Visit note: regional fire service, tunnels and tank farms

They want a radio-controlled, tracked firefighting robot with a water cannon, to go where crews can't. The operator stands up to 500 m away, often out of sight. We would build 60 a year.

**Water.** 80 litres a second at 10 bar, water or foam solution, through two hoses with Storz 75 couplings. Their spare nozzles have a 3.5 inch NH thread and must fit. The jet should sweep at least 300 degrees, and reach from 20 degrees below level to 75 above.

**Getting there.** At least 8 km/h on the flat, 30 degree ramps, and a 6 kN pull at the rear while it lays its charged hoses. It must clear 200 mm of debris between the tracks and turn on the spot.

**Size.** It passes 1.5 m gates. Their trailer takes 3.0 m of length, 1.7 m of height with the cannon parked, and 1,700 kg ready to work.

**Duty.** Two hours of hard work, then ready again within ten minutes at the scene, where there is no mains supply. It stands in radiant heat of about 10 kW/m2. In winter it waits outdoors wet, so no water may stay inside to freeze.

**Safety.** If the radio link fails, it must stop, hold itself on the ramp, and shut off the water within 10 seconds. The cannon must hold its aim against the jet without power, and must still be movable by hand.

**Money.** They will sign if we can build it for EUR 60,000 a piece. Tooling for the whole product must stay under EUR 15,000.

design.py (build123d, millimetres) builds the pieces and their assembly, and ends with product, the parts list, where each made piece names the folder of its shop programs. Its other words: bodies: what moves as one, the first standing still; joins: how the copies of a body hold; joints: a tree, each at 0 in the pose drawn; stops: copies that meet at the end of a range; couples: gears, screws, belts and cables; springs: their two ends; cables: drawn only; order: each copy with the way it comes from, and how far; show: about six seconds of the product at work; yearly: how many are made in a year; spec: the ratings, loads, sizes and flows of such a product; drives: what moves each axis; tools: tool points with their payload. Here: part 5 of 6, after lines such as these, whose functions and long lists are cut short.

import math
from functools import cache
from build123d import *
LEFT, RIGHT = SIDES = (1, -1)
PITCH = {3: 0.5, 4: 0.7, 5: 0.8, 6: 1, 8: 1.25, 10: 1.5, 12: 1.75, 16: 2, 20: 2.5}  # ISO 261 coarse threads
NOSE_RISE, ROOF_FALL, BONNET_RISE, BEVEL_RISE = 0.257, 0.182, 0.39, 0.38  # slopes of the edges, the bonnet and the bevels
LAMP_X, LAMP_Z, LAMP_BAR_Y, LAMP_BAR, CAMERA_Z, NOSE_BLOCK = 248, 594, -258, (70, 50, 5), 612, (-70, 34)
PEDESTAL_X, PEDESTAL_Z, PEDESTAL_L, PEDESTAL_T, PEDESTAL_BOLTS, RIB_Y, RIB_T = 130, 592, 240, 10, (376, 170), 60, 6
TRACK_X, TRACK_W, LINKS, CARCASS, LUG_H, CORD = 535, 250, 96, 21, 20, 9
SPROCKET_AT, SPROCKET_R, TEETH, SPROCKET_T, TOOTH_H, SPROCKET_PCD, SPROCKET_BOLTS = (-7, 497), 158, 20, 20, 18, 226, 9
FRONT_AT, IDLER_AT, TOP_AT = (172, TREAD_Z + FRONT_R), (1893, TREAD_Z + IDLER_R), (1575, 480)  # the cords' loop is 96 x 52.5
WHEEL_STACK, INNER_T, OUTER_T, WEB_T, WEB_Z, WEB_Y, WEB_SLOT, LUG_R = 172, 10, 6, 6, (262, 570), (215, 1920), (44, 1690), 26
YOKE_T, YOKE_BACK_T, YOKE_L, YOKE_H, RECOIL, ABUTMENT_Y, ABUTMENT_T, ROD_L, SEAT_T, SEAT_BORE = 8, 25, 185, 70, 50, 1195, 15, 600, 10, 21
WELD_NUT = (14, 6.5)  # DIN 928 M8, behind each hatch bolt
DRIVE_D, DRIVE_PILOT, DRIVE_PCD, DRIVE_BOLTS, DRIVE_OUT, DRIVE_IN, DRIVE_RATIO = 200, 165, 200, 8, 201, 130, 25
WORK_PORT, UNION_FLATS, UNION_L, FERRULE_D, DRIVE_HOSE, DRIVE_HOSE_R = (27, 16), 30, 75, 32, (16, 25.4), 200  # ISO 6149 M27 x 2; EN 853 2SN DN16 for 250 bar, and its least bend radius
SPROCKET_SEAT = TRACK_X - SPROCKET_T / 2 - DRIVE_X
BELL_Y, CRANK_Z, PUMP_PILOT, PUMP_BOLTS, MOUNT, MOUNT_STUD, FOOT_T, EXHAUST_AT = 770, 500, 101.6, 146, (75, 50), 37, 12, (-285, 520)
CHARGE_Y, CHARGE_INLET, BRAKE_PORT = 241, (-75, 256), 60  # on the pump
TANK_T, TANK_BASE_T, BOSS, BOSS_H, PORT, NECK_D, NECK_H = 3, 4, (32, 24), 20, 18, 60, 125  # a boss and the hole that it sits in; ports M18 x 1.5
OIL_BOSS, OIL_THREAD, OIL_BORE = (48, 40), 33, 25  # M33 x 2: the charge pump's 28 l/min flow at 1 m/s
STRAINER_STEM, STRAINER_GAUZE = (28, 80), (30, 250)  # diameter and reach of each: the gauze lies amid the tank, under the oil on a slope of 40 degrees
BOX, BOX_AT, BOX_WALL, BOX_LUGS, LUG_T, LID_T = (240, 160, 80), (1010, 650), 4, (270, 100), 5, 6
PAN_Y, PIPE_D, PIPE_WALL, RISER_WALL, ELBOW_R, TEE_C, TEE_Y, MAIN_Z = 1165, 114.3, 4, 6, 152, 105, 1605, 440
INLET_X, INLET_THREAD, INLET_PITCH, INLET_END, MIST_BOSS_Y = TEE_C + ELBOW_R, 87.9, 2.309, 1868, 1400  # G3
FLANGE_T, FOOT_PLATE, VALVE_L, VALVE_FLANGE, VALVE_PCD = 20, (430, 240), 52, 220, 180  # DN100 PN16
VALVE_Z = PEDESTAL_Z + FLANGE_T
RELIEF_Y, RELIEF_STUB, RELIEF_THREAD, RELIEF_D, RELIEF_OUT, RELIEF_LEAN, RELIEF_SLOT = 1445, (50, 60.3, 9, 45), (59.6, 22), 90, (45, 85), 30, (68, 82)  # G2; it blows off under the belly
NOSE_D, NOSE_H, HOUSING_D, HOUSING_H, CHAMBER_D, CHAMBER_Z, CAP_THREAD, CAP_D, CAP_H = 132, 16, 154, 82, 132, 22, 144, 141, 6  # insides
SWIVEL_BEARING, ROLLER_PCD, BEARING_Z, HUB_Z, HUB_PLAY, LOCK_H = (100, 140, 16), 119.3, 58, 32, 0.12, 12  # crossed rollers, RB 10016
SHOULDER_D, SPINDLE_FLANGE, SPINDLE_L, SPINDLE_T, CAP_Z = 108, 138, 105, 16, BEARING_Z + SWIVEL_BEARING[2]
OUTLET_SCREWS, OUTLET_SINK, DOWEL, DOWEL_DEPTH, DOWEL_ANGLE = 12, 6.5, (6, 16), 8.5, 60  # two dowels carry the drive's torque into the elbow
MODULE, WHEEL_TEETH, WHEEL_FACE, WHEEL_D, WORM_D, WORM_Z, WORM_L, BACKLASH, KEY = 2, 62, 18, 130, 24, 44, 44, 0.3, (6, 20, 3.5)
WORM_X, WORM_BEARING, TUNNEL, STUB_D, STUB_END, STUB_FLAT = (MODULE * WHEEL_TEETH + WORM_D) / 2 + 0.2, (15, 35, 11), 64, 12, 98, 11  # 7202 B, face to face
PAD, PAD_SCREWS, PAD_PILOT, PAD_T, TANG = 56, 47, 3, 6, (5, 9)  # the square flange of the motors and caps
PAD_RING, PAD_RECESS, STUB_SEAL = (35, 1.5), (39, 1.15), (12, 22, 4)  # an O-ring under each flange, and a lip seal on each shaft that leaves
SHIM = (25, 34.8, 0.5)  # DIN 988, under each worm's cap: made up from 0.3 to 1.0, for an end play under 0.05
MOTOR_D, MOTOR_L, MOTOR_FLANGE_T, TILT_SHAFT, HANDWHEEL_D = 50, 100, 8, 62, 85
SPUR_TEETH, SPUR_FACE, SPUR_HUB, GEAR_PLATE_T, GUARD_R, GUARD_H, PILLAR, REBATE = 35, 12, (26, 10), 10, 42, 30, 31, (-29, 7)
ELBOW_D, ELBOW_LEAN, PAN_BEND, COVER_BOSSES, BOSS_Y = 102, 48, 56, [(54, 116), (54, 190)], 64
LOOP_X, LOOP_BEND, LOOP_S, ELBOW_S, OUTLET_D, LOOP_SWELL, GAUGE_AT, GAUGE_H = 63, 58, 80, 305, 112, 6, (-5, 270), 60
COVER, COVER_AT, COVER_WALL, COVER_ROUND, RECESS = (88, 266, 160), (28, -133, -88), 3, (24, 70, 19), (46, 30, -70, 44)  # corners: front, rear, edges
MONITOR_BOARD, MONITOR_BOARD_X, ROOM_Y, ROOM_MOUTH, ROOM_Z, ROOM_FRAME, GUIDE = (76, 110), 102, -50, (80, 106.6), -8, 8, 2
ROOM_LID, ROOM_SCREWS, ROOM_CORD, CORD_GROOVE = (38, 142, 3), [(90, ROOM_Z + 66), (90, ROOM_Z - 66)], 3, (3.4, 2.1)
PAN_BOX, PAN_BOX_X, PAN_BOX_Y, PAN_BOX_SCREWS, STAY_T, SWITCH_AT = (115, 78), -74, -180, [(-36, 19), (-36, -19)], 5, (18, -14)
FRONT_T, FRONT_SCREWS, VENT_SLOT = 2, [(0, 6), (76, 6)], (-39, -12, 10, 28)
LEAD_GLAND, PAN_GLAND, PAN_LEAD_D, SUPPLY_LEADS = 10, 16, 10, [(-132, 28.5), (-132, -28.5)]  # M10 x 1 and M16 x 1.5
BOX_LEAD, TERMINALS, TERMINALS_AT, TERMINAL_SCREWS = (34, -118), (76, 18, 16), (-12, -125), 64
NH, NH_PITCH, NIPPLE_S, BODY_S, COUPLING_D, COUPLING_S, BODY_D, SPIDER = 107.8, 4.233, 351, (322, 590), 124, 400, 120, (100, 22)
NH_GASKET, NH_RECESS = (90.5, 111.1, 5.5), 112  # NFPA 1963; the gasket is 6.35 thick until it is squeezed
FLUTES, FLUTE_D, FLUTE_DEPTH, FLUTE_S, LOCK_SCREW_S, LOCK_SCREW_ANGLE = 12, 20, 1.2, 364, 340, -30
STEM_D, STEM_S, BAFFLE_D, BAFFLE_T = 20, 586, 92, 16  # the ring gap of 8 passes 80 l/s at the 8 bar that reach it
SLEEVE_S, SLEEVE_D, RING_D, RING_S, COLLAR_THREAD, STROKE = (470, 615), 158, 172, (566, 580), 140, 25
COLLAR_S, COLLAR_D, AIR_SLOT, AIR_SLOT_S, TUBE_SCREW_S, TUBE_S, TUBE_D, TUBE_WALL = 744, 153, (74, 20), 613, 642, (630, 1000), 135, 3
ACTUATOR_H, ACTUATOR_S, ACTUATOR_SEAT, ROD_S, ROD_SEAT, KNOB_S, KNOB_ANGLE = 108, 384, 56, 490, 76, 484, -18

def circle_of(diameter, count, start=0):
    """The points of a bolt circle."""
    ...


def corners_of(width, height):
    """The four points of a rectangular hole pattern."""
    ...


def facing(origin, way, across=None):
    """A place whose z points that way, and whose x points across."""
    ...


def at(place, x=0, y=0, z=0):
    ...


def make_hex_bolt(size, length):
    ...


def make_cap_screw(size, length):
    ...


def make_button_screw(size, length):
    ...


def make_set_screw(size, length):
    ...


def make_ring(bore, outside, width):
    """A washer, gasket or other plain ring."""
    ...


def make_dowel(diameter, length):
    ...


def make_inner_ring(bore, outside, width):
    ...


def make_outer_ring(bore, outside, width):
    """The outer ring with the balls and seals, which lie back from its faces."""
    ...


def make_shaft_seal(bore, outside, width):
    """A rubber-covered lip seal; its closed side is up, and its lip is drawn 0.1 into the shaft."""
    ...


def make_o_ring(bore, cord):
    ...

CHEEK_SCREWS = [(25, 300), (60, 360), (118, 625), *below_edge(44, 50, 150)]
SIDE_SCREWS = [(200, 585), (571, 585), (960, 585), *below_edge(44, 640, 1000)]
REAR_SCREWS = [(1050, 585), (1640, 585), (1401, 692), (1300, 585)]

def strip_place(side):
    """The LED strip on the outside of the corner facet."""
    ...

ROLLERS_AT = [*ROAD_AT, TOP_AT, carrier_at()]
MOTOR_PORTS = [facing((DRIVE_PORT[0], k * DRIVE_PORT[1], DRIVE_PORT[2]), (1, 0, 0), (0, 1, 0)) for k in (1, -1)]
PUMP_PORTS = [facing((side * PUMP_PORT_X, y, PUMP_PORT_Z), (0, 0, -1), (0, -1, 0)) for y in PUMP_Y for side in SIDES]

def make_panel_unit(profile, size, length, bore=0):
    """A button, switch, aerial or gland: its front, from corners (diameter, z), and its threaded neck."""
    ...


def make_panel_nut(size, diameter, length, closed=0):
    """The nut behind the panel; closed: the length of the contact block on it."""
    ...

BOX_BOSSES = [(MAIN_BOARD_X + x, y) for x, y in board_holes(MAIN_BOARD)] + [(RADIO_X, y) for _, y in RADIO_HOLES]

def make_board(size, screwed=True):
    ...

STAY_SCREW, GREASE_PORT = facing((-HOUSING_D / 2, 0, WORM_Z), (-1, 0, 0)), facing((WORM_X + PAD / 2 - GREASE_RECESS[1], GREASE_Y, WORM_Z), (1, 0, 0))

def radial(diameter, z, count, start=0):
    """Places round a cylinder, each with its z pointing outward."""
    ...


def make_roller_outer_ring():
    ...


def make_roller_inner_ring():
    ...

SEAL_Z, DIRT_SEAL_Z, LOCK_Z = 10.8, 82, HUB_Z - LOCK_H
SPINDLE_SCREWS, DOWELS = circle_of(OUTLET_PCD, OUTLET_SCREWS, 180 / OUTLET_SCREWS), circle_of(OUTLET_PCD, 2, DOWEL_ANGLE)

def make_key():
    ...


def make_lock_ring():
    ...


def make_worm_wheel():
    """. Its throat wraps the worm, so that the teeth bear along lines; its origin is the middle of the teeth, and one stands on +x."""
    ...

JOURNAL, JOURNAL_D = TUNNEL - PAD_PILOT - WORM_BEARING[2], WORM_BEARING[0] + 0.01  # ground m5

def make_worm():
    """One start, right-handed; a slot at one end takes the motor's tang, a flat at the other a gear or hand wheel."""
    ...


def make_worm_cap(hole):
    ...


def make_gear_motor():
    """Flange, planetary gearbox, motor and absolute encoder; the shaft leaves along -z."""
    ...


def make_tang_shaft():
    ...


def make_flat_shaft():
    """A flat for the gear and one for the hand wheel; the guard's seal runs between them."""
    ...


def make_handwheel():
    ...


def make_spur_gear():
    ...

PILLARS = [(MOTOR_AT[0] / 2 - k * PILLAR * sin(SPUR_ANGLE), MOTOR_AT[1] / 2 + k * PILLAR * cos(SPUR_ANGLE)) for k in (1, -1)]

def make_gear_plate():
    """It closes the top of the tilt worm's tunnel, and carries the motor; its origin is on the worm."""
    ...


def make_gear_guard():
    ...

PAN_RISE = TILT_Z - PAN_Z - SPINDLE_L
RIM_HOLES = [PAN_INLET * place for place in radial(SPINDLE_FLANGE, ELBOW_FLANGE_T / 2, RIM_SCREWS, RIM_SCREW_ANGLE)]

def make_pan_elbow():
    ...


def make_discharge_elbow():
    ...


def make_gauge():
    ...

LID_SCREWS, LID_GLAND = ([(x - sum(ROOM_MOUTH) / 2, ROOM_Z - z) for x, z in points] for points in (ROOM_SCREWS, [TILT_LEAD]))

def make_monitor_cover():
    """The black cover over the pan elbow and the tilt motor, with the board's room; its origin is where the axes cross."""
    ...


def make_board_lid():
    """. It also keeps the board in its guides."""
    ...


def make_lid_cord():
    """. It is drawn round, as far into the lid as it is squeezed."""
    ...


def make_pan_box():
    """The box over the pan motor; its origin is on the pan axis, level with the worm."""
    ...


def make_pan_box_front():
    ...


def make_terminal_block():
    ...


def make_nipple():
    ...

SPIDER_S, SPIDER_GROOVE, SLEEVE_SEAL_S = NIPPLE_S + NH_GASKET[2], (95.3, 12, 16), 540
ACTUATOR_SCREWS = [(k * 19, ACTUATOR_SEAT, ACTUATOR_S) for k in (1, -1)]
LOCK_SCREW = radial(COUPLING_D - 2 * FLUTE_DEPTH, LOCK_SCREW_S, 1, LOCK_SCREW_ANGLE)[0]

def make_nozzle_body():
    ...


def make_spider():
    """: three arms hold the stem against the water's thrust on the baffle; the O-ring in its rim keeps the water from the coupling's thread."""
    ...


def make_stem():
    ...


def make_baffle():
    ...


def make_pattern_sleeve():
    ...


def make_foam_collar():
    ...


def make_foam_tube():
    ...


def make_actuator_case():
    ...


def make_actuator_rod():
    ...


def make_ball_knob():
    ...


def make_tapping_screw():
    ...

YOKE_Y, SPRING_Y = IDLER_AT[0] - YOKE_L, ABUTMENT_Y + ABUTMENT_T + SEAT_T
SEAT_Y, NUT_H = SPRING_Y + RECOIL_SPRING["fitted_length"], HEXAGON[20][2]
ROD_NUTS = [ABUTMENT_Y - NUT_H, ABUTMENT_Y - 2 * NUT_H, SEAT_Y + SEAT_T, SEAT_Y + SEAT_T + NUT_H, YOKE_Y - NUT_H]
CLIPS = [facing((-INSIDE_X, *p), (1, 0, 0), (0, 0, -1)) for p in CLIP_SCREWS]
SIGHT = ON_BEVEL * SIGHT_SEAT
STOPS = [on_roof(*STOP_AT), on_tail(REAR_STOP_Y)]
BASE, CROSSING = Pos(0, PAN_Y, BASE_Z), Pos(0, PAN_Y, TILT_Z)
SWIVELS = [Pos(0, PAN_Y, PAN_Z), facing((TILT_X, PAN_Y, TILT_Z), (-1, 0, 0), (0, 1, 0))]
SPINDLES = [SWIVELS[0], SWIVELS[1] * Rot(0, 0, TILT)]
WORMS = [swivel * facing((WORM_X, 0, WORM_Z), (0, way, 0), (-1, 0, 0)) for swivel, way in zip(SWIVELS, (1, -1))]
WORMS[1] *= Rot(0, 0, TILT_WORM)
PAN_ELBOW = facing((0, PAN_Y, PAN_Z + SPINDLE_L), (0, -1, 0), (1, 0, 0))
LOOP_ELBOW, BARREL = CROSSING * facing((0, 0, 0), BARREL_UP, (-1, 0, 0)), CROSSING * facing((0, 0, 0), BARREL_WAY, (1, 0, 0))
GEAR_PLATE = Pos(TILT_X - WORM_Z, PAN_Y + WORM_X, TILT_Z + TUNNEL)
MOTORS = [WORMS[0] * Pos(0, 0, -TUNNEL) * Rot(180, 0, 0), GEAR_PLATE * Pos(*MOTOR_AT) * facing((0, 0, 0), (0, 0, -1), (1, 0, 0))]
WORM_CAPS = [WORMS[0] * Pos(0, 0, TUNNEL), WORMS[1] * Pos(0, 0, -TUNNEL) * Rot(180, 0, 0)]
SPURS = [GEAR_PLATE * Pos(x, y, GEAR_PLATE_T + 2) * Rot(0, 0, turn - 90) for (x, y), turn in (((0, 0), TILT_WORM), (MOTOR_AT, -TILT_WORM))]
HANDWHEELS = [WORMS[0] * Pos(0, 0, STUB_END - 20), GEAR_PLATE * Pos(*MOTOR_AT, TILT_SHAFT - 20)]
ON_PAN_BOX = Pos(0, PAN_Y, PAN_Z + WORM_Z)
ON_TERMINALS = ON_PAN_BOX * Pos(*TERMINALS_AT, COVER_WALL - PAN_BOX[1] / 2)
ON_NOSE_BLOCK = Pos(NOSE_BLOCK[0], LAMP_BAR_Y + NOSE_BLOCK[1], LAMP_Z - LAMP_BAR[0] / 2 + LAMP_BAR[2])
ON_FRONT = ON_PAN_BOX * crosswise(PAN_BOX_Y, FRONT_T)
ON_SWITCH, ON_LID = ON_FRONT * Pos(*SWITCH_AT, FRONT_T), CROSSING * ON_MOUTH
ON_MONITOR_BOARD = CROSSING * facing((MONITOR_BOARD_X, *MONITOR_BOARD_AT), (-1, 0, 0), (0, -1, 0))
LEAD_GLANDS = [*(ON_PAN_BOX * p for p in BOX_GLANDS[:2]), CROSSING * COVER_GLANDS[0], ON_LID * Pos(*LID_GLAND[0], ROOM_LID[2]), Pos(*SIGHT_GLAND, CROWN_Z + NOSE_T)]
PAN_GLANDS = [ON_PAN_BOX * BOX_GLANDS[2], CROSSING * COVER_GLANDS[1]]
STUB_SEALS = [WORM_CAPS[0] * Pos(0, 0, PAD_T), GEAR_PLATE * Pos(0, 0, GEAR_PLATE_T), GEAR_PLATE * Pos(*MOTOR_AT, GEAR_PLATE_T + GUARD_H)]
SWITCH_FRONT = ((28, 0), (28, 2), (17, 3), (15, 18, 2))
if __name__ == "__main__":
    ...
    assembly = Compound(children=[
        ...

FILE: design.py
        *[p * facing((x, y, SPINDLE_L - SPINDLE_T + OUTLET_SINK), (0, 0, -1)) * make_cap_screw(6, 20) for p in SPINDLES for x, y in SPINDLE_SCREWS],  # Spindle screw
        *[p * Pos(x, y, SPINDLE_L - DOWEL[1] / 2) * make_dowel(*DOWEL) for p in SPINDLES for x, y in DOWELS],  # Spindle dowel
        *[p * Pos(0, 0, SEAL_Z) * make_o_ring(92, 3) for p in SPINDLES],  # Pressure seal
        *[p * Pos(0, 0, DIRT_SEAL_Z) * make_o_ring(104, 2.5) for p in SPINDLES],  # Dirt seal
        *[p * Pos(0, 0, BEARING_Z) * make_roller_inner_ring() for p in SPINDLES],  # Swivel bearing inner ring
        *[p * Pos(0, 0, BEARING_Z) * make_roller_outer_ring() for p in SWIVELS],  # Swivel bearing outer ring
        *[p * Pos(0, 0, LOCK_Z) * make_lock_ring() for p in SPINDLES],  # Lock ring
        *[p * facing((SWIVEL_BEARING[0] / 2 - KEY[2], 0, WORM_Z), (1, 0, 0), (0, 0, 1)) * make_key() for p in SPINDLES],  # Wheel key
        *[p * Pos(0, 0, WORM_Z) * make_worm_wheel() for p in SPINDLES],  # Worm wheel
        *[p * make_worm() for p in WORMS],  # Worm
        *[p * Pos(0, 0, z) * make_inner_ring(*WORM_BEARING) for p in WORMS for z in (JOURNAL, -JOURNAL - WORM_BEARING[2])],  # Worm bearing inner ring
        *[p * Pos(0, 0, z) * make_outer_ring(*WORM_BEARING) for p in WORMS for z in (JOURNAL, -JOURNAL - WORM_BEARING[2])],  # Worm bearing outer ring
        *[p * Pos(0, 0, k * (TUNNEL - PAD_RECESS[1] / 2)) * make_o_ring(*PAD_RING) for p in WORMS for k in (1, -1)],  # Tunnel seal
        *[p * Pos(0, 0, -STUB_SEAL[2]) * make_shaft_seal(*STUB_SEAL) for p in STUB_SEALS],  # Shaft seal
        WORM_CAPS[0] * make_worm_cap(STUB_D + 0.5),  # Open worm cap-1
        WORM_CAPS[1] * make_worm_cap(0),  # Blind worm cap-1
        *[p * Pos(0, 0, -PAD_PILOT) * make_ring(*SHIM) for p in WORM_CAPS],  # Worm shim
        *[p * Pos(x, y, PAD_T) * make_cap_screw(4, 14) for p in WORM_CAPS for x, y in corners_of(PAD_SCREWS, PAD_SCREWS)],  # Worm cap screw
        MOTORS[0] * make_gear_motor(),  # Pan motor-1
        MOTORS[0] * make_tang_shaft(),  # Pan motor shaft-1
        MOTORS[1] * make_gear_motor(),  # Tilt motor-1
        MOTORS[1] * make_flat_shaft(),  # Tilt motor shaft-1
        *[p * Pos(x, y, MOTOR_FLANGE_T) * make_cap_screw(4, 16) for p in MOTORS for x, y in corners_of(PAD_SCREWS, PAD_SCREWS)],  # Motor screw
        GEAR_PLATE * make_gear_plate(),  # Gear plate-1
        *[GEAR_PLATE * Pos(x, y, GEAR_PLATE_T - 4) * make_cap_screw(4, 14) for x, y in corners_of(PAD_SCREWS, PAD_SCREWS)],  # Worm cap screw
        *[p * make_spur_gear() for p in SPURS],  # Spur gear
        *[p * facing((STUB_FLAT - STUB_D / 2 + 8, 0, SPUR_FACE + SPUR_HUB[1] / 2), (1, 0, 0)) * make_set_screw(5, 8) for p in SPURS],  # Set screw
        GEAR_PLATE * Pos(0, 0, GEAR_PLATE_T) * make_gear_guard(),  # Gear guard-1
        *[GEAR_PLATE * Pos(x, y, GEAR_PLATE_T + GUARD_H - 4) * make_cap_screw(4, 35) for x, y in PILLARS],  # Guard screw
        *[p * make_handwheel() for p in HANDWHEELS],  # Hand wheel
        *[p * facing((STUB_FLAT - STUB_D / 2 + 8, 0, 8), (1, 0, 0)) * make_set_screw(5, 8) for p in HANDWHEELS],  # Set screw
        ON_PAN_BOX * make_pan_box(),  # Pan box-1
        ON_FRONT * make_pan_box_front(),  # Pan box front-1
        *[ON_FRONT * Pos(x, y, FRONT_T) * make_tapping_screw() for x, y in FRONT_SCREWS],  # Front screw
        *[ON_PAN_BOX * facing((WORM_X + PAD / 2 + 0.1 + COVER_WALL, y, z), (1, 0, 0)) * make_button_screw(5, 10) for y, z in PAN_BOX_SCREWS],  # Pan box screw
        SWIVELS[0] * STAY_SCREW * Pos(0, 0, 0.1 + STAY_T) * make_button_screw(5, 10),  # Pan box screw-3
        *[p * make_terminal_block() for p in (ON_TERMINALS, ON_NOSE_BLOCK)],  # Terminal block
        *[p * facing((k * TERMINAL_SCREWS / 2, 0, -t), (0, 0, -1)) * make_cap_screw(3, 10) for p, t in ((ON_TERMINALS, COVER_WALL), (ON_NOSE_BLOCK, LAMP_BAR[2])) for k in (1, -1)],  # Terminal screw
        *[p * make_panel_unit(((14, 0), (14, 3), (11, 3), (11, 5), (14, 5), (14, 10), (10, 13)), LEAD_GLAND, COVER_WALL + 4, 6.2) for p in LEAD_GLANDS],  # Lead gland
        *[p * Pos(0, 0, -COVER_WALL) * make_panel_nut(LEAD_GLAND, 12, 3.5) for p in LEAD_GLANDS],  # Lead gland nut

        *[p * make_panel_unit(((21, 0), (21, 3.5), (16, 3.5), (16, 5.5), (21, 5.5), (21, 14), (16, 18)), PAN_GLAND, COVER_WALL + 5, PAN_LEAD_D + 0.4) for p in PAN_GLANDS],  # Pan gland
        *[p * Pos(0, 0, -COVER_WALL) * make_panel_nut(PAN_GLAND, 19, 4) for p in PAN_GLANDS],  # Pan gland nut
        ON_SWITCH * make_panel_unit(SWITCH_FRONT, 12, 10),  # Jog switch-1
        ON_SWITCH * Pos(0, 0, -FRONT_T) * make_panel_nut(12, 20, 8, 18),  # Jog switch contacts-1
        PAN_ELBOW * make_pan_elbow(),  # Pan elbow-1
        *[PAN_ELBOW * p * make_button_screw(6, 8) for p in RIM_HOLES],  # Rim screw
        CROSSING * make_monitor_cover(),  # Monitor cover-1
        *[CROSSING * facing((x, k * (BOSS_Y + 7), z - PAN_RISE), (0, k, 0)) * make_cap_screw(5, 16) for k in (-1, 1) for x, z in COVER_BOSSES],  # Monitor cover screw
        ON_MONITOR_BOARD * make_board(MONITOR_BOARD, False),  # Monitor board-1
        ON_LID * Pos(0, 0, ROOM_CORD / 2 - CORD_GROOVE[1]) * make_lid_cord(),  # Lid seal-1
        ON_LID * make_board_lid(),  # Board lid-1
        *[ON_LID * Pos(x, y, ROOM_LID[2]) * make_tapping_screw() for x, y in LID_SCREWS],  # Monitor board screw
        LOOP_ELBOW * make_discharge_elbow(),  # Discharge elbow-1
        LOOP_ELBOW * Pos(-GAUGE_AT[0], GAUGE_AT[1], GAUGE_H) * make_gauge(),  # Pressure gauge-1
        # nozzle
        BARREL * make_nipple(),  # Nozzle nipple-1
        BARREL * Pos(0, 0, NIPPLE_S) * make_ring(*NH_GASKET),  # Nozzle gasket-1
        BARREL * make_nozzle_body(),  # Nozzle body-1
        BARREL * LOCK_SCREW * Pos(0, 0, (NH - COUPLING_D) / 2 + FLUTE_DEPTH + 8) * make_set_screw(6, 8),  # Coupling screw-1
        BARREL * Pos(0, 0, SPIDER_S) * make_spider(),  # Spider-1
        BARREL * Pos(0, 0, SPIDER_S + sum(SPIDER_GROOVE[1:]) / 2) * make_o_ring(95, 3),  # Spider seal-1
        BARREL * Pos(0, 0, SPIDER_S + SPIDER[1]) * make_stem(),  # Baffle stem-1
        BARREL * Pos(0, 0, STEM_S) * make_baffle(),  # Baffle-1
        BARREL * Pos(0, 0, SPIDER_S) * Rot(180, 0, 0) * make_hex_bolt(10, 35),  # Stem bolt-1
        BARREL * Pos(0, 0, STEM_S + BAFFLE_T) * make_hex_bolt(10, 35),  # Stem bolt-2
        BARREL * Pos(0, 0, SLEEVE_SEAL_S) * make_o_ring(115, 3),  # Sleeve seal-1
        BARREL * make_pattern_sleeve(),  # Pattern sleeve-1
        BARREL * radial(SLEEVE_D, KNOB_S, 1, KNOB_ANGLE)[0] * make_ball_knob(),  # Sleeve knob-1
        BARREL * make_foam_collar(),  # Foam collar-1
        BARREL * make_foam_tube(),  # Foam tube-1
        *[BARREL * p * make_button_screw(5, 12) for p in radial(COLLAR_D, TUBE_SCREW_S, 6)],  # Tube screw
        BARREL * make_actuator_case(),  # Sleeve actuator-1
        BARREL * make_actuator_rod(),  # Sleeve actuator rod-1
        *[BARREL * facing((x, y + 8, s), (0, 1, 0)) * make_cap_screw(5, 16) for x, y, s in ACTUATOR_SCREWS],  # Actuator screw
        BARREL * facing((0, ROD_SEAT + 32, ROD_S), (0, 1, 0)) * make_cap_screw(6, 40),  # Rod screw-1
    ])


# ---------------------------------------------------------------- the product

RED, BLACK, GREY, SILVER = "#b5281f paint", "#26282c paint", "#8b8d92 paint", "#9c9c9a paint"
S235, S355, C45, V2A, ALU = "mild steel S235", "structural steel S355", "steel C45", "stainless steel 304", "aluminium 6061-T6"
pieces, bodies, joins, joints, couples, drives, stops, springs = {}, {"hull": []}, [], [], [], [], [], []


def made(name, material, finish, **more):
    pieces[name] = {"folder": name.lower().replace(" ", "_"), "material": material, "finish": finish, **more}


def bought(name, what, finish=None, material=None, grams=None, **more):
    pieces[name] = {"bought": what, **{k: v for k, v in dict(finish=finish, material=material, grams=grams).items() if v}, **more}


def thread(size, start, end, male=False, pitch=None):
    return {"male": male, "d": size, "pitch": pitch or PITCH[size], "from": list(start), "to": list(end)}


def work_thread(port):
    return thread(WORK_PORT[0], port.position, at(port, z=-WORK_PORT[1]), pitch=2)


def each(name, *numbers):
    """Copies by their numbers."""
    return [f"{name}-{n}" for n in numbers]


def batch(name, count, which=0):
    """The first, second, ... run of count copies."""
    return each(name, *range(which * count + 1, (which + 1) * count + 1))


def join(how, host, *others):
    joins.extend([other, host, how] for other in others)


def put(copies, way=None, travel=None, **more):
    copies = [copies] if isinstance(copies, str) else copies
    return {"put": copies, **({"from": [round(v, 5) for v in way], "travel": travel} if way else {}), **more}


def group(name, *steps):
    return {"group": name, "steps": list(steps)}


def way_of(place, sign=1):
    return [round(sign * v, 5) for v in Plane(place).z_dir]


def hinge(name, on, at, axis, copies, **more):
    bodies[name] = copies
    joints.append({"name": name, "type": "hinge", "on": on, "moves": name, "at": list(at), "axis": list(axis), **more})


ABOVE, BELOW, AHEAD, BEHIND = (0, 0, 1), (0, 0, -1), (0, -1, 0), (0, 1, 0)

# Hull
for name in ("Side wall", "Floor", "Rear wall", "Bulkhead", "Cross tube", "End plate", "Pedestal rib", "Towing eye"):
    made(name, S355, BLACK)
for name in ("Engine stool", "Pedestal cheek", "Tank ledge", "Cheek", "Lamp bar", "Camera bracket", "Belly hatch", "Rear panel", "Rear deck"):
    made(name, S235, BLACK)
for name in ("Bonnet", "Side panel", "Engine cover", "Tail"):
    made(name, S235, RED)
made("Grille", S235, SILVER)
made("Bevel", S235, "#8e9ab4 paint")
made("Screen", "steel DC01", "#17181a paint")
for name in ("Left spray rail", "Right spray rail", "Rail plug", "Hose tail", "Rail post", "Mist nozzle"):
    made(name, V2A, "stainless steel")
back_thread = [thread(8, (0, 0, 0), (0, 0, 14))]
bought("Headlamp", "LED projector lamp 24 V 20 W, IP67", "chrome", "aluminium and glass", 260, threads=back_thread)
bought("Tail lamp", "LED work lamp 24 V 10 W, IP67", "chrome", "aluminium and glass", 180, threads=back_thread)
bought("Camera", "wide-angle camera 24 V 3 W, 150 x 120 degrees, IP67", "black plastic", "aluminium and glass", 120, threads=back_thread)
bought("Grommet", "grommet 10 x 22 for 6 mm plate", "black rubber", "rubber EPDM", 4)
for name, spray in (("Spray tip", "angled spray nozzle M8, full cone of 80 degrees"), ("Track spray tip", "side-slit spray nozzle M8, flat fan of 150 degrees")):
    bought(name, f"{spray}, 3.5 l/min at 10 bar", "stainless steel", "stainless steel 303", 11, threads=[thread(8, (0, 0, 0), (0, 0, -7), True)])
bought("LED strip", "LED strip lamp 24 V 6 W, IP67", "white plastic", "aluminium, with a PC lens", 60)
bought("Marker lamp", "LED warning lamp 24 V 6 W, IP67", "#7f96c8 plastic", "aluminium, with a PC lens", 110)
bought("Clamp foot", "pipe clamp DIN 3015 for 25 mm, high foot", "black plastic", "PA6", 70)
bought("Clamp cap", "pipe clamp cap DIN 3015 for 25 mm", "aluminium", "aluminium", 55)
for name, size in {"Lamp bolt": "ISO4017 M8x16", "Strip screw": "ISO4762 M4x10", "Cheek screw": "ISO7380 M6x10", "Screen screw": "ISO7380 M5x10", "Screen nut": "ISO4032 M5", "Marker screw": "ISO4762 M4x16",
                   "Panel screw": "ISO7380 M6x8", "Roof screw": "ISO7380 M6x8", "Post bolt": "ISO4017 M8x20", "Clamp screw": "ISO4762 M6x75", "Belly screw": "ISO7380 M8x12"}.items():
    bought(name, size, "stainless steel")
bought("Stool nut", "ISO4032 M12", "steel")
bought("Pedestal nut", "ISO4032 M16", "steel")

# MAG fillet welds on the steel, TIG on the stainless rails
join("weld", "Floor-1", *batch("Side wall", 2), "Rear wall-1", "Bulkhead-1", *batch("Cross tube", 2), *batch("Engine stool", 4), *batch("Pedestal cheek", 2), *batch("Pedestal rib", 4))
join("weld", "Rear wall-1", *batch("Towing eye", 2))
join("weld", "Grille-1", "Bonnet-1", *batch("Cheek", 2))
join("weld", "Bevel-2", "Camera bracket-1")
for n, (x, _) in enumerate(corners_of(*PEDESTAL_BOLTS), 1):
    join("weld", f"Engine stool-{n}", f"Stool nut-{n}")
    join("weld", f"Pedestal cheek-{1 if x > 0 else 2}", f"Pedestal nut-{n}")
for k, name in enumerate(("Left", "Right")):
    join("weld", f"Side wall-{k + 1}", "Rear wall-1", "Bulkhead-1", *batch("Cross tube", 2), *batch("Pedestal rib", 2, k), f"Tank ledge-{k + 1}")
    join("weld", f"Pedestal cheek-{k + 1}", *batch("Pedestal rib", 2, k))
    join("weld", f"Cross tube-{k + 1}", *each("End plate", k + 1, k + 3))
    join("weld", f"Bevel-{k + 1}", "Bonnet-1", f"Cheek-{k + 1}")
    join("weld", f"Cheek-{k + 1}", "Lamp bar-1")
    join("weld", f"{name} spray rail-1", f"Rail plug-{k + 1}", f"Hose tail-{k + 1}", *batch("Rail post", 2, k), *batch("Mist nozzle", 4, k))

frame_steps = [
    group("hull frame", put("Floor-1"), put(batch("Cross tube", 2), ABOVE, 120), put(batch("Engine stool", 4), ABOVE, 150), put(batch("Pedestal cheek", 2), ABOVE, 350),
          put(batch("Stool nut", 4), path=[[0, 0, -5], [0, -60, 0]]), put(batch("Pedestal nut", 4), BELOW, 20),
          put("Pedestal rib-1", (1, 0, 0), 250), put("Pedestal rib-2", (1, 0, 0), 250), put(each("Pedestal rib", 3, 4), (-1, 0, 0), 250), put("Bulkhead-1", ABOVE, 100), put("Rear wall-1", ABOVE, 100),
          *(step for k, s in enumerate(SIDES) for step in (put(f"Side wall-{k + 1}", (s, 0, 0), 100), put(f"Tank ledge-{k + 1}", ABOVE, 350), put(batch("End plate", 2, k), (s, 0, 0), 40))),
          put(batch("Towing eye", 2), BEHIND, 40)),
    put("@hull frame"), put(batch("Grommet", 2), BEHIND, 15), put(batch("Tail lamp", 2), BEHIND, 60), put(each("Lamp bolt", 4, 5), AHEAD, 30)]
nose_steps = [
    group("nose", put("Grille-1"), put("Cheek-1", (1, 0, 0), 50), put("Lamp bar-1", BEHIND, 500), put("Cheek-2", (-1, 0, 0), 50), put(batch("Bevel", 2), ABOVE, 100), put("Bonnet-1", ABOVE, 100),
          put("Camera bracket-1", ABOVE, 20), put("Lead gland-5", ABOVE, 15), put("Lead gland nut-5", BELOW, 10), put("Camera-2", way_of(SIGHT), 30), put("Lamp bolt-6", way_of(SIGHT, -1), 30),
          put("Terminal block-2", BEHIND, 500), put(batch("Terminal screw", 2, 1), BELOW, 15),
          put(batch("Headlamp", 2), AHEAD, 200), put("Camera-1", path=[[0, 0, 70], [0, 550, 0]]), put(batch("Lamp bolt", 3), BEHIND, 30),
          *(step for k, s in enumerate(SIDES) for step in (put(f"LED strip-{k + 1}", Plane(strip_place(s)).z_dir, 30), put(batch("Strip screw", 2, k), Plane(strip_place(s)).z_dir, 20)))),
    put("@nose", AHEAD, 400)]
skin_steps, rail_steps = [], []
for k, (s, name) in enumerate(zip(SIDES, ("Left", "Right"))):
    out, inward = (s, 0, 0), (-s, 0, 0)
    skin_steps += [
        put(batch("Cheek screw", len(CHEEK_SCREWS), k), out, 20),
        group(f"{name} side panel", put(f"Side panel-{k + 1}"), put(f"Screen-{k + 1}", inward, 20), put(batch("Screen screw", 8, k), out, 20), put(batch("Screen nut", 8, k), inward, 20)),
        put(f"@{name} side panel", out, 40), put(f"Rear panel-{k + 1}", out, 40), put(batch("Panel screw", len(SIDE_SCREWS + REAR_SCREWS), k), out, 20),
        put(f"Marker lamp-{k + 1}", out, 30), put(batch("Marker screw", 2, k), out, 25),
        group(f"{name} rail", put(f"{name} spray rail-1"), put(f"Rail plug-{k + 1}", (0, -1, -NOSE_RISE), 20), put([f"Hose tail-{k + 1}", *batch("Rail post", 2, k)], inward, 20),
              put(f"Mist nozzle-{4 * k + 1}", (0, -NOSE_RISE, 1), 20), put(batch("Mist nozzle", 4, k)[1:], (0, ROOF_FALL, 1), 20),
              put(f"Spray tip-{2 * k + 1}", (0, -NOSE_RISE, 1), 20), put([f"Spray tip-{2 * k + 2}", *batch("Track spray tip", 2, k)], (0, ROOF_FALL, 1), 20))]
    rail_steps += [put(f"Clamp foot-{k + 1}", out, 30), put(f"@{name} rail", out, 120), put(batch("Post bolt", 2, k), inward, 25), put(f"Clamp cap-{k + 1}", out, 30), put(batch("Clamp screw", 2, k), out, 85)]
roof_steps = [
    put("@rear deck", path=[[0, 0, 12], [0, 240, 20], [0, 0, 300]]), *rail_steps, put("@tail", (0, 1, 1), 200), put("Engine cover-1", path=[[0, 3, 30], [0, 0, 35], [0, -120, 25], [0, 0, 200]]),
    *(put(batch("Roof screw", 6, k), (s, 0, 0), 20) for k, s in enumerate(SIDES)), put(batch("Filler cap", 2), ABOVE, 30)]

# Track units
for name in ("Inner frame plate", "Outer frame plate", "Abutment", "Wheel hub", "Idler hub", "Front wheel", "Idler wheel", "Yoke fork", "Yoke back"):
    made(name, S355, BLACK)
for name in ("Frame web", "Left drive brace", "Right drive brace"):
    made(name, S355, BLACK)
made("Roller", C45, BLACK)
made("Sprocket", C45, BLACK)
for name in ("Axle", "Idler axle", "Spring seat", "Skirt spacer", "Panel spacer"):
    made(name, C45, "zinc steel")
for name in ("Axle spacer", "Idler spacer"):
    made(name, "stainless steel 303", "stainless steel")
made("Recoil spring", "spring steel", BLACK)
made("Skirt", S235, "#77797f paint")
made("Hatch", S235, "#77797f paint")
made("Chevron panel", S235, GREY)
bought("Track", "rubber track belt 250 x 52.5 x 96, steel cords and forged links", "#4a4b4d rubber", "rubber NR", 112000)
TRAVEL_DRIVE = "hydraulic travel drive: 18 cm3 piston motor, spring-applied disc brake with its own release port, planetary reducer 25:1, 1200 N m"
bought("Travel motor housing", TRAVEL_DRIVE, BLACK, "ductile iron", 17000,
       threads=[*(thread(12, (x, y, 0), (x, y, 20)) for x, y in circle_of(DRIVE_PCD, DRIVE_BOLTS, 22.5)), *map(work_thread, MOTOR_PORTS)])
bought("Travel motor rotor", TRAVEL_DRIVE, "steel", "steel", 3500)
bought("Travel drive bearing", TRAVEL_DRIVE, "ground steel", "bearing steel", 1100)
bought("Travel drive planet", TRAVEL_DRIVE, "steel", "steel", 700)
bought("Travel drive first stage", TRAVEL_DRIVE, "steel", "steel", 2500)
bought("Travel drive case", TRAVEL_DRIVE, "#6f403a paint", "steel", 15400, threads=[thread(12, (x, y, SPROCKET_SEAT), (x, y, SPROCKET_SEAT - 22)) for x, y in circle_of(SPROCKET_PCD, SPROCKET_BOLTS)])
for name, size in {"Frame bolt": "ISO4017 M16x30", "Inner axle bolt": "ISO4017 M12x25", "Idler bolt": "ISO4017 M12x25", "Skirt bolt": "ISO4017 M12x45", "Skirt washer": "ISO7089 M12", "Drive bolt": "ISO4017 M12x25",
                   "Sprocket bolt": "ISO4017 M12x40", "Hatch bolt": "ISO4017 M8x16", "Chevron screw": "ISO7380 M6x30", "Tension rod": f"ROD M20x{ROD_L}", "Tension nut": "ISO4032 M20"}.items():
    bought(name, size, "zinc steel")
bought("Hatch nut", "square weld nut DIN 928 M8", "steel", "steel", 7, threads=[thread(8, (0, 0, WELD_NUT[1]), (0, 0, 0))])
bought("Axle washer", "thick hardened washer DIN 6340 M12, 35 x 5", "zinc steel", "steel", 32)
bought("Idler washer", "extra large washer ISO 7094 M12, 44 x 4", "zinc steel", "steel", 43)
bought("Wheel seal", "rotary shaft seal 32 x 52 x 7, type AS, with grease behind it", "black rubber", "rubber NBR", 14)
bought("Wheel bearing inner ring", "BEARING 6205")
bought("Wheel bearing outer ring", "BEARING 6205")
for name, grams in (("inner", 50), ("outer", 130)):
    bought(f"Idler bearing {name} ring", "spherical roller bearing 22205 E, 25 x 52 x 18, 44 kN static", "ground steel", "bearing steel", grams)
bought("Spacer seal", "ORING 24x2", material="rubber NBR")
for name, kind, grams in (("Hose union", "straight", 330), ("Hose elbow", "90 degree swept", 440)):
    bought(name, f"{kind} hose end DN16, 250 bar, with swivel nut and M27 x 2 stud", "zinc steel", "steel", grams, threads=[thread(WORK_PORT[0], (0, 0, 0), (0, 0, 1 - WORK_PORT[1]), True, 2)])

track_steps = []
for k, (s, hand) in enumerate(zip(SIDES, ("left", "right"))):
    n, out, inward = k + 1, (s, 0, 0), (-s, 0, 0)
    track, brace, sprocket, rotor, recoil = f"Track-{n}", f"{hand.title()} drive brace-1", f"{hand} sprocket", f"{hand} motor", f"{hand} recoil"
    middle = lambda p: (s * TRACK_X, *p)
    for plate in (f"Inner frame plate-{n}", f"Outer frame plate-{n}"):
        join("weld", plate, f"Frame web-{n}", f"Abutment-{n}", brace)
    join("weld", f"Frame web-{n}", brace)
    join("weld", f"Wheel hub-{n}", f"Front wheel-{n}")
    join("weld", f"Idler hub-{n}", f"Idler wheel-{n}")
    join("weld", f"Yoke back-{n}", *batch("Yoke fork", 2, k))  # on the inside
    join("weld", f"Skirt-{n}", *batch("Hatch nut", 4, k))
    nuts, seats = batch("Tension nut", len(ROD_NUTS), k), batch("Spring seat", 2, k)

    hinge(sprocket, "hull", middle(SPROCKET_AT), (1, 0, 0), [f"Sprocket-{n}", f"Travel drive case-{n}", *batch("Sprocket bolt", SPROCKET_BOLTS, k)])
    hinge(rotor, "hull", middle(SPROCKET_AT), (1, 0, 0), [f"Travel motor rotor-{n}"])
    couples.append({"follows": rotor, "drive": sprocket, "ratio": -DRIVE_RATIO, "between": [f"Travel motor rotor-{n}", f"Travel drive case-{n}"], "unit": True})
    drives.append({"joint": sprocket, "by": [f"Travel motor housing-{n}", f"Travel motor rotor-{n}"], "rated": 550, "peak": 1200, "speed": 950, "brake": True})

    bodies[recoil] = [f"Yoke back-{n}", *batch("Yoke fork", 2, k), f"Tension rod-{n}", *nuts, seats[1], f"Idler axle-{n}", *batch("Idler spacer", 2, k), *batch("Idler washer", 2, k), *batch("Idler bolt", 2, k),
                      *batch("Idler bearing inner ring", 2, k), *batch("Spacer seal", 2, 8 * k + 7)]
    joints.append({"name": recoil, "type": "slide", "on": "hull", "moves": recoil, "at": list(middle(IDLER_AT)), "axis": list(AHEAD), "range": [0, RECOIL], "holds_by": "load"})
    stops += [{"joint": recoil, "at": 0, "between": [nuts[0], f"Abutment-{n}"]}, {"joint": recoil, "at": RECOIL, "between": [f"Idler axle-{n}", f"Inner frame plate-{n}"]}]
    springs.append({"copy": f"Recoil spring-{n}", "from": ["hull", list(middle((SPRING_Y, IDLER_AT[1])))], "to": [recoil, list(middle((SEAT_Y, IDLER_AT[1])))]})

    wheels = [*((f"{hand} roller {i + 1}", [f"Roller-{6 * k + i + 1}"], p) for i, p in enumerate(ROLLERS_AT)),
              (f"{hand} front wheel", [f"Wheel hub-{n}", f"Front wheel-{n}"], FRONT_AT), (f"{hand} idler", [f"Idler hub-{n}", f"Idler wheel-{n}"], IDLER_AT)]
    wheel_steps = []
    for i, (name, wheel, p) in enumerate(wheels):
        idler = p == IDLER_AT
        axle, spacers = (f"Idler axle-{n}", batch("Idler spacer", 2, k)) if idler else (f"Axle-{7 * k + i + 1}", batch("Axle spacer", 2, 7 * k + i))
        inner, outer = (batch(f"Idler bearing {ring} ring", 2, k) if idler else batch(f"Wheel bearing {ring} ring", 2, 7 * k + i) for ring in ("inner", "outer"))
        seals, rings = (batch(part, 2, 8 * k + i) for part in ("Wheel seal", "Spacer seal"))
        wheel_steps += [group(f"{name} spacer {end + 1}", put(spacers[end]), put(rings[end], way, 25)) for end, way in enumerate((inward, out))]
        hinge(name, recoil if idler else "hull", middle(p), (1, 0, 0), wheel + outer + seals)
        couples.append({"follows": name, "drive": sprocket, "between": [wheel[-1], f"Sprocket-{n}"], "belt": track})
        join("press", wheel[0], *outer, *seals)  # the inner rings slide onto the axle; the inboard one is clamped, and the outboard one floats
        wheel_steps.append(group(name, put(wheel[0]), *(put(disc, out, 100) for disc in wheel[1:]), put(axle, out, 200), put([inner[0], outer[0]], out, 60), put([inner[1], outer[1]], inward, 60),
                                 put(seals[0], out, 40), put(seals[1], inward, 40), put(f"@{name} spacer 1", out, 40), put(f"@{name} spacer 2", inward, 40)))
    track_steps += [
        *wheel_steps,
        group(f"{hand} travel drive", put([f"Travel motor housing-{n}", f"Travel motor rotor-{n}", *batch("Travel drive bearing", 2, k), *batch("Travel drive planet", 3, k),
                                           f"Travel drive first stage-{n}", f"Travel drive case-{n}"]),
              put(f"Sprocket-{n}", out, 140), put(batch("Sprocket bolt", SPROCKET_BOLTS, k), out, 50)),
        group(f"{hand} track unit", put(f"Inner frame plate-{n}"), put(f"Frame web-{n}", out, 50), put(brace, out, 200), put(f"Abutment-{n}", out, 200), put(f"Outer frame plate-{n}", out, 50),
              *(put(f"@{name}", ABOVE if p[1] > WEB_Z[0] else BELOW, 250) for name, _, p in wheels[:-1]), put(batch("Axle washer", 7, k), inward, 10), put(batch("Inner axle bolt", 7, k), inward, 40),
              group(f"{hand} tensioner", put(f"Yoke back-{n}"), put(batch("Yoke fork", 2, k), BEHIND, 20), put(f"Tension rod-{n}", AHEAD, 40),
                    *(put(copy, AHEAD, ROD_L) for copy in (*nuts[:1:-1], seats[1], f"Recoil spring-{n}", seats[0]))),
              put(f"@{hand} tensioner", BEHIND, 860), *(put(nut, path=[[0, -off, 0], [s * 160, 0, 0]]) for nut, off in zip(nuts, (69, 51))), put(f"@{hand} idler", BEHIND, 240),
              *(put(copy, way, 30) for part in ("Idler washer", "Idler bolt") for copy, way in zip(batch(part, 2, k), (out, inward))),
              put(f"@{hand} travel drive", out, 380), put(batch("Drive bolt", DRIVE_BOLTS, k), inward, 40)),
        put(f"@{hand} track unit", out, 190), put(batch("Frame bolt", 8, k), out, 230),
        put(batch("Hose union", 2, k), path=[[0, 17, 0], [0, 0, -300]]), put(f"Belly hatch-{n}", BELOW, 20), put(batch("Belly screw", 4, k), BELOW, 20),
        put(track, in_place="wound"),  # it is endless, and is levered on from the side while the stop nut draws the idler in by 50, which frees 93 of it
        group(f"{hand} skirt", put(f"Skirt-{n}"), put(batch("Hatch nut", 4, k), inward, 15)),
        put(batch("Skirt spacer", 5, k), out, 30), put(f"@{hand} skirt", out, 40), put(batch("Skirt washer", 5, k), out, 10), put(batch("Skirt bolt", 5, k), out, 60),
        put(batch("Hatch", 2, k), out, 20), put(batch("Hatch bolt", 4, k), out, 20), put(batch("Panel spacer", 4, k), out, 30), put(f"Chevron panel-{n}", out, 40), put(batch("Chevron screw", 4, k), out, 40)]

# Water pipes and engine bay
for name in ("Foot plate", "Main pipe", "Pipe boss", "Valve flange"):
    made(name, V2A, "stainless steel")
made("Relief stub", V2A, "stainless steel", threads=[thread(RELIEF_THREAD[0], (0, 0, RELIEF_STUB[3]), (0, 0, RELIEF_STUB[3] - RELIEF_THREAD[1]), True, INLET_PITCH)])
made("Inlet stub", V2A, "stainless steel", threads=[thread(INLET_THREAD, (0, 0, INLET_END - TEE_Y - ELBOW_R), (0, 0, INLET_END - TEE_Y - ELBOW_R - 24), True, INLET_PITCH)])
for name in ("Riser", "Riser boss", "Top flange"):
    made(name, V2A, RED)
for name in ("Battery frame", "Battery strap", "Fuel tank base", "Fuel tank wall", "Fuel tank top", "Oil tank base", "Oil tank wall", "Oil tank top", "Tank boss", "Oil boss", "Drain boss"):
    made(name, S235, "#55585e paint")
for name in ("Dip tube", "Oil baffle"):
    made(name, S235, "steel")
made("Filler neck", S235, "#55585e paint", threads=[thread(NECK_D, (0, 0, NECK_H), (0, 0, NECK_H - 15), True, 2)])
made("Vehicle board", "FR4", "green")
port_thread, oil_thread = [thread(PORT, (0, 0, 0), (0, 0, -12), True, 1.5)], [thread(OIL_THREAD, (0, 0, 0), (0, 0, -16), True, 2)]
bought("Pipe elbow", "butt-weld elbow DN100, 90 degrees, EN 10253-4", "stainless steel", V2A, 2600)
bought("Pipe tee", "butt-weld tee DN100, EN 10253-4", "stainless steel", V2A, 2900)
bought("Hose coupling", "Storz 75 fixed coupling G3 with check flap", "aluminium", "aluminium", 900, threads=[thread(INLET_THREAD, (0, 0, -22), (0, 0, 0), pitch=INLET_PITCH)])
bought("Mist valve", "solenoid valve for water, 24 V 8 W, 16 bar, M18 x 1.5", "brass", "brass", 620, threads=port_thread)
bought("Pressure sensor", "pressure transmitter 0 to 25 bar, M18 x 1.5", "stainless steel", V2A, 120, threads=port_thread)
bought("Relief valve", "spring-loaded angle relief valve DN50, G2, for water, set to 12 bar, 40 l/s at 14.5 bar", "brass", "brass", 4800, threads=[thread(RELIEF_THREAD[0], (0, 0, 2 - RELIEF_THREAD[1]), (0, 0, 0), pitch=INLET_PITCH)])
BLEED_COCK = "bulkhead ball valve DN8, 25 bar, M18 x 1.5"
bought("Bleed cock", BLEED_COCK, "nickel", "brass", 170, threads=[thread(PORT, (0, 0, 0), (0, 0, -26), True, 1.5)])
bought("Bleed cock nut", BLEED_COCK, "nickel", "brass", 12, threads=[thread(PORT, (0, 0, 0), (0, 0, -6), pitch=1.5)])
bought("Bleed nipple", "brass hose adapter M18 x 1.5, 25 bar", "brass", "brass", 65, threads=port_thread)
bought("Fuel level sensor", "hydrostatic level transmitter for diesel, 0 to 50 mbar, 5 V, M18 x 1.5", "stainless steel", V2A, 90, threads=port_thread)
bought("Lead clip", "rubber-lined P-clip DIN 3016, 16 x 15", "zinc steel", "steel and rubber", 12)
bought("Hose nipple", "hose adapter M18 x 1.5", "zinc steel", "steel", 60, threads=port_thread)
bought("Drain valve", "automatic drain valve M18 x 1.5, open under 0.3 bar", "brass", "brass", 85, threads=port_thread)
bought("Suction filter", "suction strainer 125 micron, 40 l/min, on a plain stem of 80, M33 x 2", "stainless steel", "stainless steel", 320, threads=oil_thread)
bought("Return elbow", "adjustable elbow M33 x 2 for a hose of 16 bore", "zinc steel", "steel", 380, threads=oil_thread)
bought("Oil plug", "screw plug M33 x 2", "zinc steel", "steel", 230, threads=oil_thread)
bought("Drain plug", "socket screw plug DIN 908 M18 x 1.5, with its seal", "zinc steel", "steel", 32, threads=port_thread)
bought("Filler cap", "tank cap M60 x 2 with breather", "black plastic", "PA6", 70, threads=[thread(NECK_D, (0, 0, -13), (0, 0, 0), pitch=2)])
WATER_VALVE = "butterfly valve DN100 PN16, EPDM seat, with spring-return electric actuator 24 V 20 W, 50 N m, shut without current"
bought("Water valve body", WATER_VALVE, "#2c5aa0 paint", "ductile iron", 6500)
bought("Water valve disc", WATER_VALVE, "stainless steel", V2A, 430)
DIESEL = "diesel engine 1.5 l, 26 kW at 2800 rpm, with fan, silencer, air cleaner, 24 V speed actuator 2 A, glow plugs with their relay, 24 V starter and 40 A alternator"
bought("Engine", DIESEL, "#4d5f78 paint", "cast iron", 135000, threads=[thread(12, (s * PUMP_BOLTS / 2, 0, 0), (s * PUMP_BOLTS / 2, -24, 0)) for s in SIDES])
bought("Engine fan", DIESEL, "black plastic", "PA6", 700)
bought("Silencer", DIESEL, "stainless steel", V2A, 5200)
bought("Air cleaner", DIESEL, "black plastic", "PP", 1500)
bought("Exhaust jacket", "laced exhaust jacket, 15 and 20 mm of silica felt in an oil-proof cover, to 700 C", "#b9b9b4 fabric", "felt", 900)
bought("Engine mount", "rubber buffer mount 75 x 50 M12, stud and tapped hole", "black rubber", "steel and rubber", 480, threads=[thread(12, (0, 0, 0), (0, 0, -MOUNT_STUD), True), thread(12, (0, 0, MOUNT[1]), (0, 0, MOUNT[1] - 16))])
bought("Tandem pump", "tandem axial piston pump 2 x 28 cm3, 250 bar, SAE B, 24 V proportional control, charge pump with 10 micron filter", "#33363b paint", "cast iron", 28000,
       threads=[thread(PORT, (BRAKE_PORT, CHARGE_Y, 0), (BRAKE_PORT - 15, CHARGE_Y, 0), pitch=1.5), *map(work_thread, PUMP_PORTS)])
bought("Brake valve", "3/2 solenoid valve for oil, 24 V 14 W, 30 bar, M18 x 1.5, with nipples for the brakes and the tank, which it joins without current", "zinc steel", "steel", 380, threads=port_thread)
bought("Cooler", "radiator and oil cooler 524 x 490, with fan cowl", "#1d1e20 paint", "aluminium", 15000)
bought("Header tank", "coolant header tank 1.4 l, with a 1 bar pressure cap", "aluminium", "aluminium", 750)
bought("Battery", "starter battery 24 V 45 Ah, lead AGM", "black plastic", "PP and lead", 26000)
bought("Strap pad", "self-adhesive closed-cell EPDM sponge strip 40 x 8, ASTM D1056 2A4, 240 long", "black rubber", "foam", 20)
bought("Battery fuse", "battery pole clamp with cube fuses 200 A and 60 A, insulated", "red plastic", "brass", 150)
bought("Pole clamp", "battery pole clamp, insulated", "black plastic", "brass", 90)
ENCLOSURE = "die-cast enclosure 240 x 160 x 86, IP66, with cable glands"
bought("Control box", ENCLOSURE, "#a9adb0 paint", "aluminium", 1300, threads=[*(thread(3, (x, y, 15), (x, y, 7)) for x, y in BOX_BOSSES), *(thread(4, (x, y, BOX[2]), (x, y, BOX[2] - 14)) for x, y in corners_of(BOX[0] - 16, BOX[1] - 16))])
bought("Control box lid", "lid with seal for the die-cast enclosure 240 x 160", "#a9adb0 paint", "aluminium", 560)
bought("Radio", "radio data and video link 24 V 8 W, 1 km, with two powered camera ports", "black anodised aluminium", "aluminium", 160)
for front, back, what, finish, size, length, t, grams in (("Stop button", "Stop button contacts", "sealed mushroom stop switch 22 mm, IP67, 2 NC contacts, 24 V 10 A", "red plastic", 22, 12, 12, 30),
                                                          ("Aerial", "Aerial nut", "low puck aerial, M16 x 1.5", "black plastic", 16, 12, 6, 60),
                                                          ("Deck gland", "Deck gland nut", "cable gland M25 x 1.5 for two cables", "black plastic", 25, 10, 6, 14),
                                                          ("Isolator", "Isolator contacts", "battery isolator switch 24 V 250 A", "red plastic", 22, 16, 14, 110)):
    bought(front, what, finish, "PA6", grams, threads=[thread(size, (0, 0, 0), (0, 0, -length), True, 1.5)])
    bought(back, what, "black plastic", "PA6", grams if "contacts" in back else 3, threads=[thread(size, (0, 0, 0), (0, 0, -t), pitch=1.5)])
for name, size in {"Pedestal bolt": "ISO4017 M16x50", "Valve bolt": "ISO4017 M16x90", "Engine bolt": "ISO4017 M12x25", "Pump bolt": "ISO4017 M12x35", "Cooler bolt": "ISO4017 M6x12", "Strap bolt": "ISO4017 M8x20",
                   "Fuel tank bolt": "ISO4017 M8x12", "Oil tank bolt": "ISO4017 M6x10", "Board screw": "ISO4762 M3x8", "Lid screw": "ISO4762 M4x16", "Box screw": "ISO4762 M5x10", "Clip screw": "ISO7380 M6x8"}.items():
    bought(name, size, "zinc steel")

join("weld", "Pipe elbow-1", "Foot plate-1", "Main pipe-1")
join("weld", "Pipe tee-1", "Main pipe-1", "Pipe elbow-2", "Pipe elbow-3")
join("weld", "Main pipe-1", *batch("Pipe boss", 4), "Relief stub-1")
join("weld", "Riser-1", "Valve flange-1", "Top flange-1", "Riser boss-1")
join("clamp", "Battery-1", "Battery fuse-1", "Pole clamp-1")
join("glue", "Battery strap-1", "Strap pad-1")  # by its own acrylic adhesive; the load only presses on it
hinge("water valve", "hull", (0, PAN_Y, VALVE_Z + VALVE_L / 2), (0, 1, 0), ["Water valve disc-1"], range=[0, 90])
drives.append({"joint": "water valve", "by": ["Water valve body-1", "Water valve disc-1"], "rated": 50, "peak": 70, "speed": 10})
for k, (tank, boss) in enumerate((("Fuel", "Tank boss"), ("Oil", "Oil boss"))):
    walls, bosses, base, top = batch(f"{tank} tank wall", 2), batch(boss, 3), f"{tank} tank base-1", f"{tank} tank top-1"
    join("weld", f"Pipe elbow-{k + 2}", f"Inlet stub-{k + 1}")
    join("weld", walls[0], base, walls[1], top, bosses[0])
    join("weld", walls[1], base, top, bosses[1])
    join("weld", top, bosses[2], f"Filler neck-{k + 1}")
join("weld", "Fuel tank base-1", "Drain boss-1")
join("weld", "Oil tank top-1", "Dip tube-1", "Tank boss-4")
join("weld", "Oil baffle-1", "Oil tank base-1", "Oil tank wall-1")
tank_steps = [
    group("Fuel tank", put("Fuel tank base-1"), put("Drain boss-1", BELOW, 20), put("Fuel tank wall-1", ABOVE, 50), put("Fuel tank wall-2", ABOVE, 550), put("Fuel tank top-1", ABOVE, 50),
          put("Tank boss-1", AHEAD, 20), put("Tank boss-2", BEHIND, 20), put(["Tank boss-3", "Filler neck-1"], ABOVE, 20),
          put("Hose nipple-1", AHEAD, 30), put("Fuel level sensor-1", BEHIND, 30), put("Hose nipple-2", ABOVE, 30), put("Drain plug-1", BELOW, 20)),
    group("oil tank lid", put("Oil tank top-1"), put("Dip tube-1", BELOW, 20), put(["Oil boss-3", "Tank boss-4", "Filler neck-2"], ABOVE, 20)),
    group("Oil tank", put("Oil tank base-1"), put("Oil tank wall-1", ABOVE, 50), put("Oil baffle-1", ABOVE, 200), put("Oil tank wall-2", ABOVE, 200), put("@oil tank lid", ABOVE, 160),
          put("Oil boss-1", AHEAD, 20), put("Oil boss-2", BEHIND, 20), put("Suction filter-1", AHEAD, STRAINER_GAUZE[1] + 10), put("Oil plug-1", BEHIND, 30), put(["Return elbow-1", "Hose nipple-3"], ABOVE, 30))]
roof_way = (0, ROOF_FALL, 1)

bay_steps = [
    put("Battery frame-1", path=[[0, 0, 20], [0, -48, 0], [0, 0, 650]]), put(batch("Lead clip", len(CLIPS)), path=[[60, 0, 0], [0, 0, 650]]), put(batch("Clip screw", len(CLIPS)), (1, 0, 0), 20),
    group("manifold", put("Pipe tee-1"), put("Main pipe-1", AHEAD, 30), put("Pipe elbow-1", AHEAD, 30), put("Foot plate-1", ABOVE, 30),
          *(step for k, s in enumerate(SIDES) for step in (put([f"Pipe elbow-{k + 2}", f"Pipe boss-{k + 1}"], (s, 0, 0), 30), put(f"Inlet stub-{k + 1}", BEHIND, 30))),
          put("Pipe boss-3", BELOW, 20), put("Pipe boss-4", (1, 0, 0), 20), put("Relief stub-1", (-1, 0, 0), 20), put("Relief valve-1", (-1, 0, 0), 30),
          put(["Mist valve-1", "Bleed nipple-1"], (1, 0, 0), 30), put("Pressure sensor-1", (-1, 0, 0), 30)),
    put("@manifold", path=[[0, -50, 0], [0, 0, 650]]), put("Drain valve-1", BELOW, 120), put(batch("Pedestal bolt", 4), ABOVE, 60), put(batch("Hose coupling", 2), BEHIND, 40),
    put("Bleed cock-1", BEHIND, 40), put("Bleed cock nut-1", path=[[0, -25, 0], [0, 0, 650]]), put("Isolator-1", BEHIND, 30), put("Isolator contacts-1", AHEAD, 30),
    put(batch("Engine mount", 4), ABOVE, 50),
    group("power unit", put(["Engine-1", "Engine fan-1", "Silencer-1", "Air cleaner-1"]), put("Exhaust jacket-1", in_place="tied"),
          put("Tandem pump-1", BEHIND, 60), put(batch("Pump bolt", 2), BEHIND, 50), put("Brake valve-1", (1, 0, 0), 30), put(batch("Hose elbow", 4), BELOW, 20)),
    put("@power unit", ABOVE, 760), put(batch("Engine bolt", 4), ABOVE, 40), put("Cooler-1", AHEAD, 180), put(batch("Cooler bolt", 6), AHEAD, 30),
    put("Header tank-1", path=[[0, 10, 0], [0, 0, 150]]), put(each("Cooler bolt", 7, 8), BEHIND, 30),
    group("padded strap", put("Battery strap-1"), put("Strap pad-1", BELOW, 20)),
    put("Battery-1", ABOVE, 650), put("@padded strap", ABOVE, 650), put(batch("Strap bolt", 2), ABOVE, 30), put(["Battery fuse-1", "Pole clamp-1"], ABOVE, 30),
    group("control box", put("Control box-1"), put(["Vehicle board-1", "Radio-1"], (1, 0, 0), 80), put(batch("Board screw", 6), (1, 0, 0), 20), put("Control box lid-1", (1, 0, 0), 20), put(batch("Lid screw", 4), (1, 0, 0), 30)),
    put("@control box", path=[[10, 0, 0], [0, 0, 400]]), put(batch("Box screw", 4), (1, 0, 0), 20),
    *tank_steps, put("@Fuel tank", ABOVE, 650), put(batch("Fuel tank bolt", 4), ABOVE, 30),
    put(["Water valve body-1", "Water valve disc-1"], ABOVE, 350),
    group("riser", put("Riser-1"), put("Valve flange-1", BELOW, 30), put("Top flange-1", ABOVE, 30), put("Riser boss-1", BEHIND, 20)), put("@riser", ABOVE, 300),
    *(put(f"Valve bolt-{k + 1}", path=[[0, 0, 115], [round(x), round(y), 0], [0, 0, 300]]) for k, (x, y) in enumerate(circle_of(100, 8, 22.5))), put("Drain valve-2", BEHIND, 30)]
deck_steps = [
    put("@Oil tank", ABOVE, 400), put(batch("Oil tank bolt", 4), ABOVE, 30),
    group("rear deck", put("Rear deck-1"), put(["Stop button-1", "Aerial-1", "Deck gland-1"], roof_way, 30), put(["Stop button contacts-1", "Aerial nut-1", "Deck gland nut-1"], [-v for v in roof_way], 30)),
    group("tail", put("Tail-1"), put("Stop button-2", way_of(STOPS[1]), 30), put("Stop button contacts-2", way_of(STOPS[1], -1), 30))]

# Monitor
MONITOR_RED, ANODISED, DARK_ANODISED = "#a8221c paint", "#5c5c60 anodised aluminium", "#35373a anodised aluminium"
axial = lambda size, z0, z1, male, pitch: [thread(size, (0, 0, z0), (0, 0, z1), male, pitch)]
made("Monitor base", ALU, MONITOR_RED)
made("Swivel housing", ALU, MONITOR_RED, threads=axial(CAP_THREAD, HOUSING_H, CAP_Z, False, 1.5))
made("Swivel cap", ALU, MONITOR_RED, threads=axial(CAP_THREAD, CAP_Z, HOUSING_H, True, 1.5))
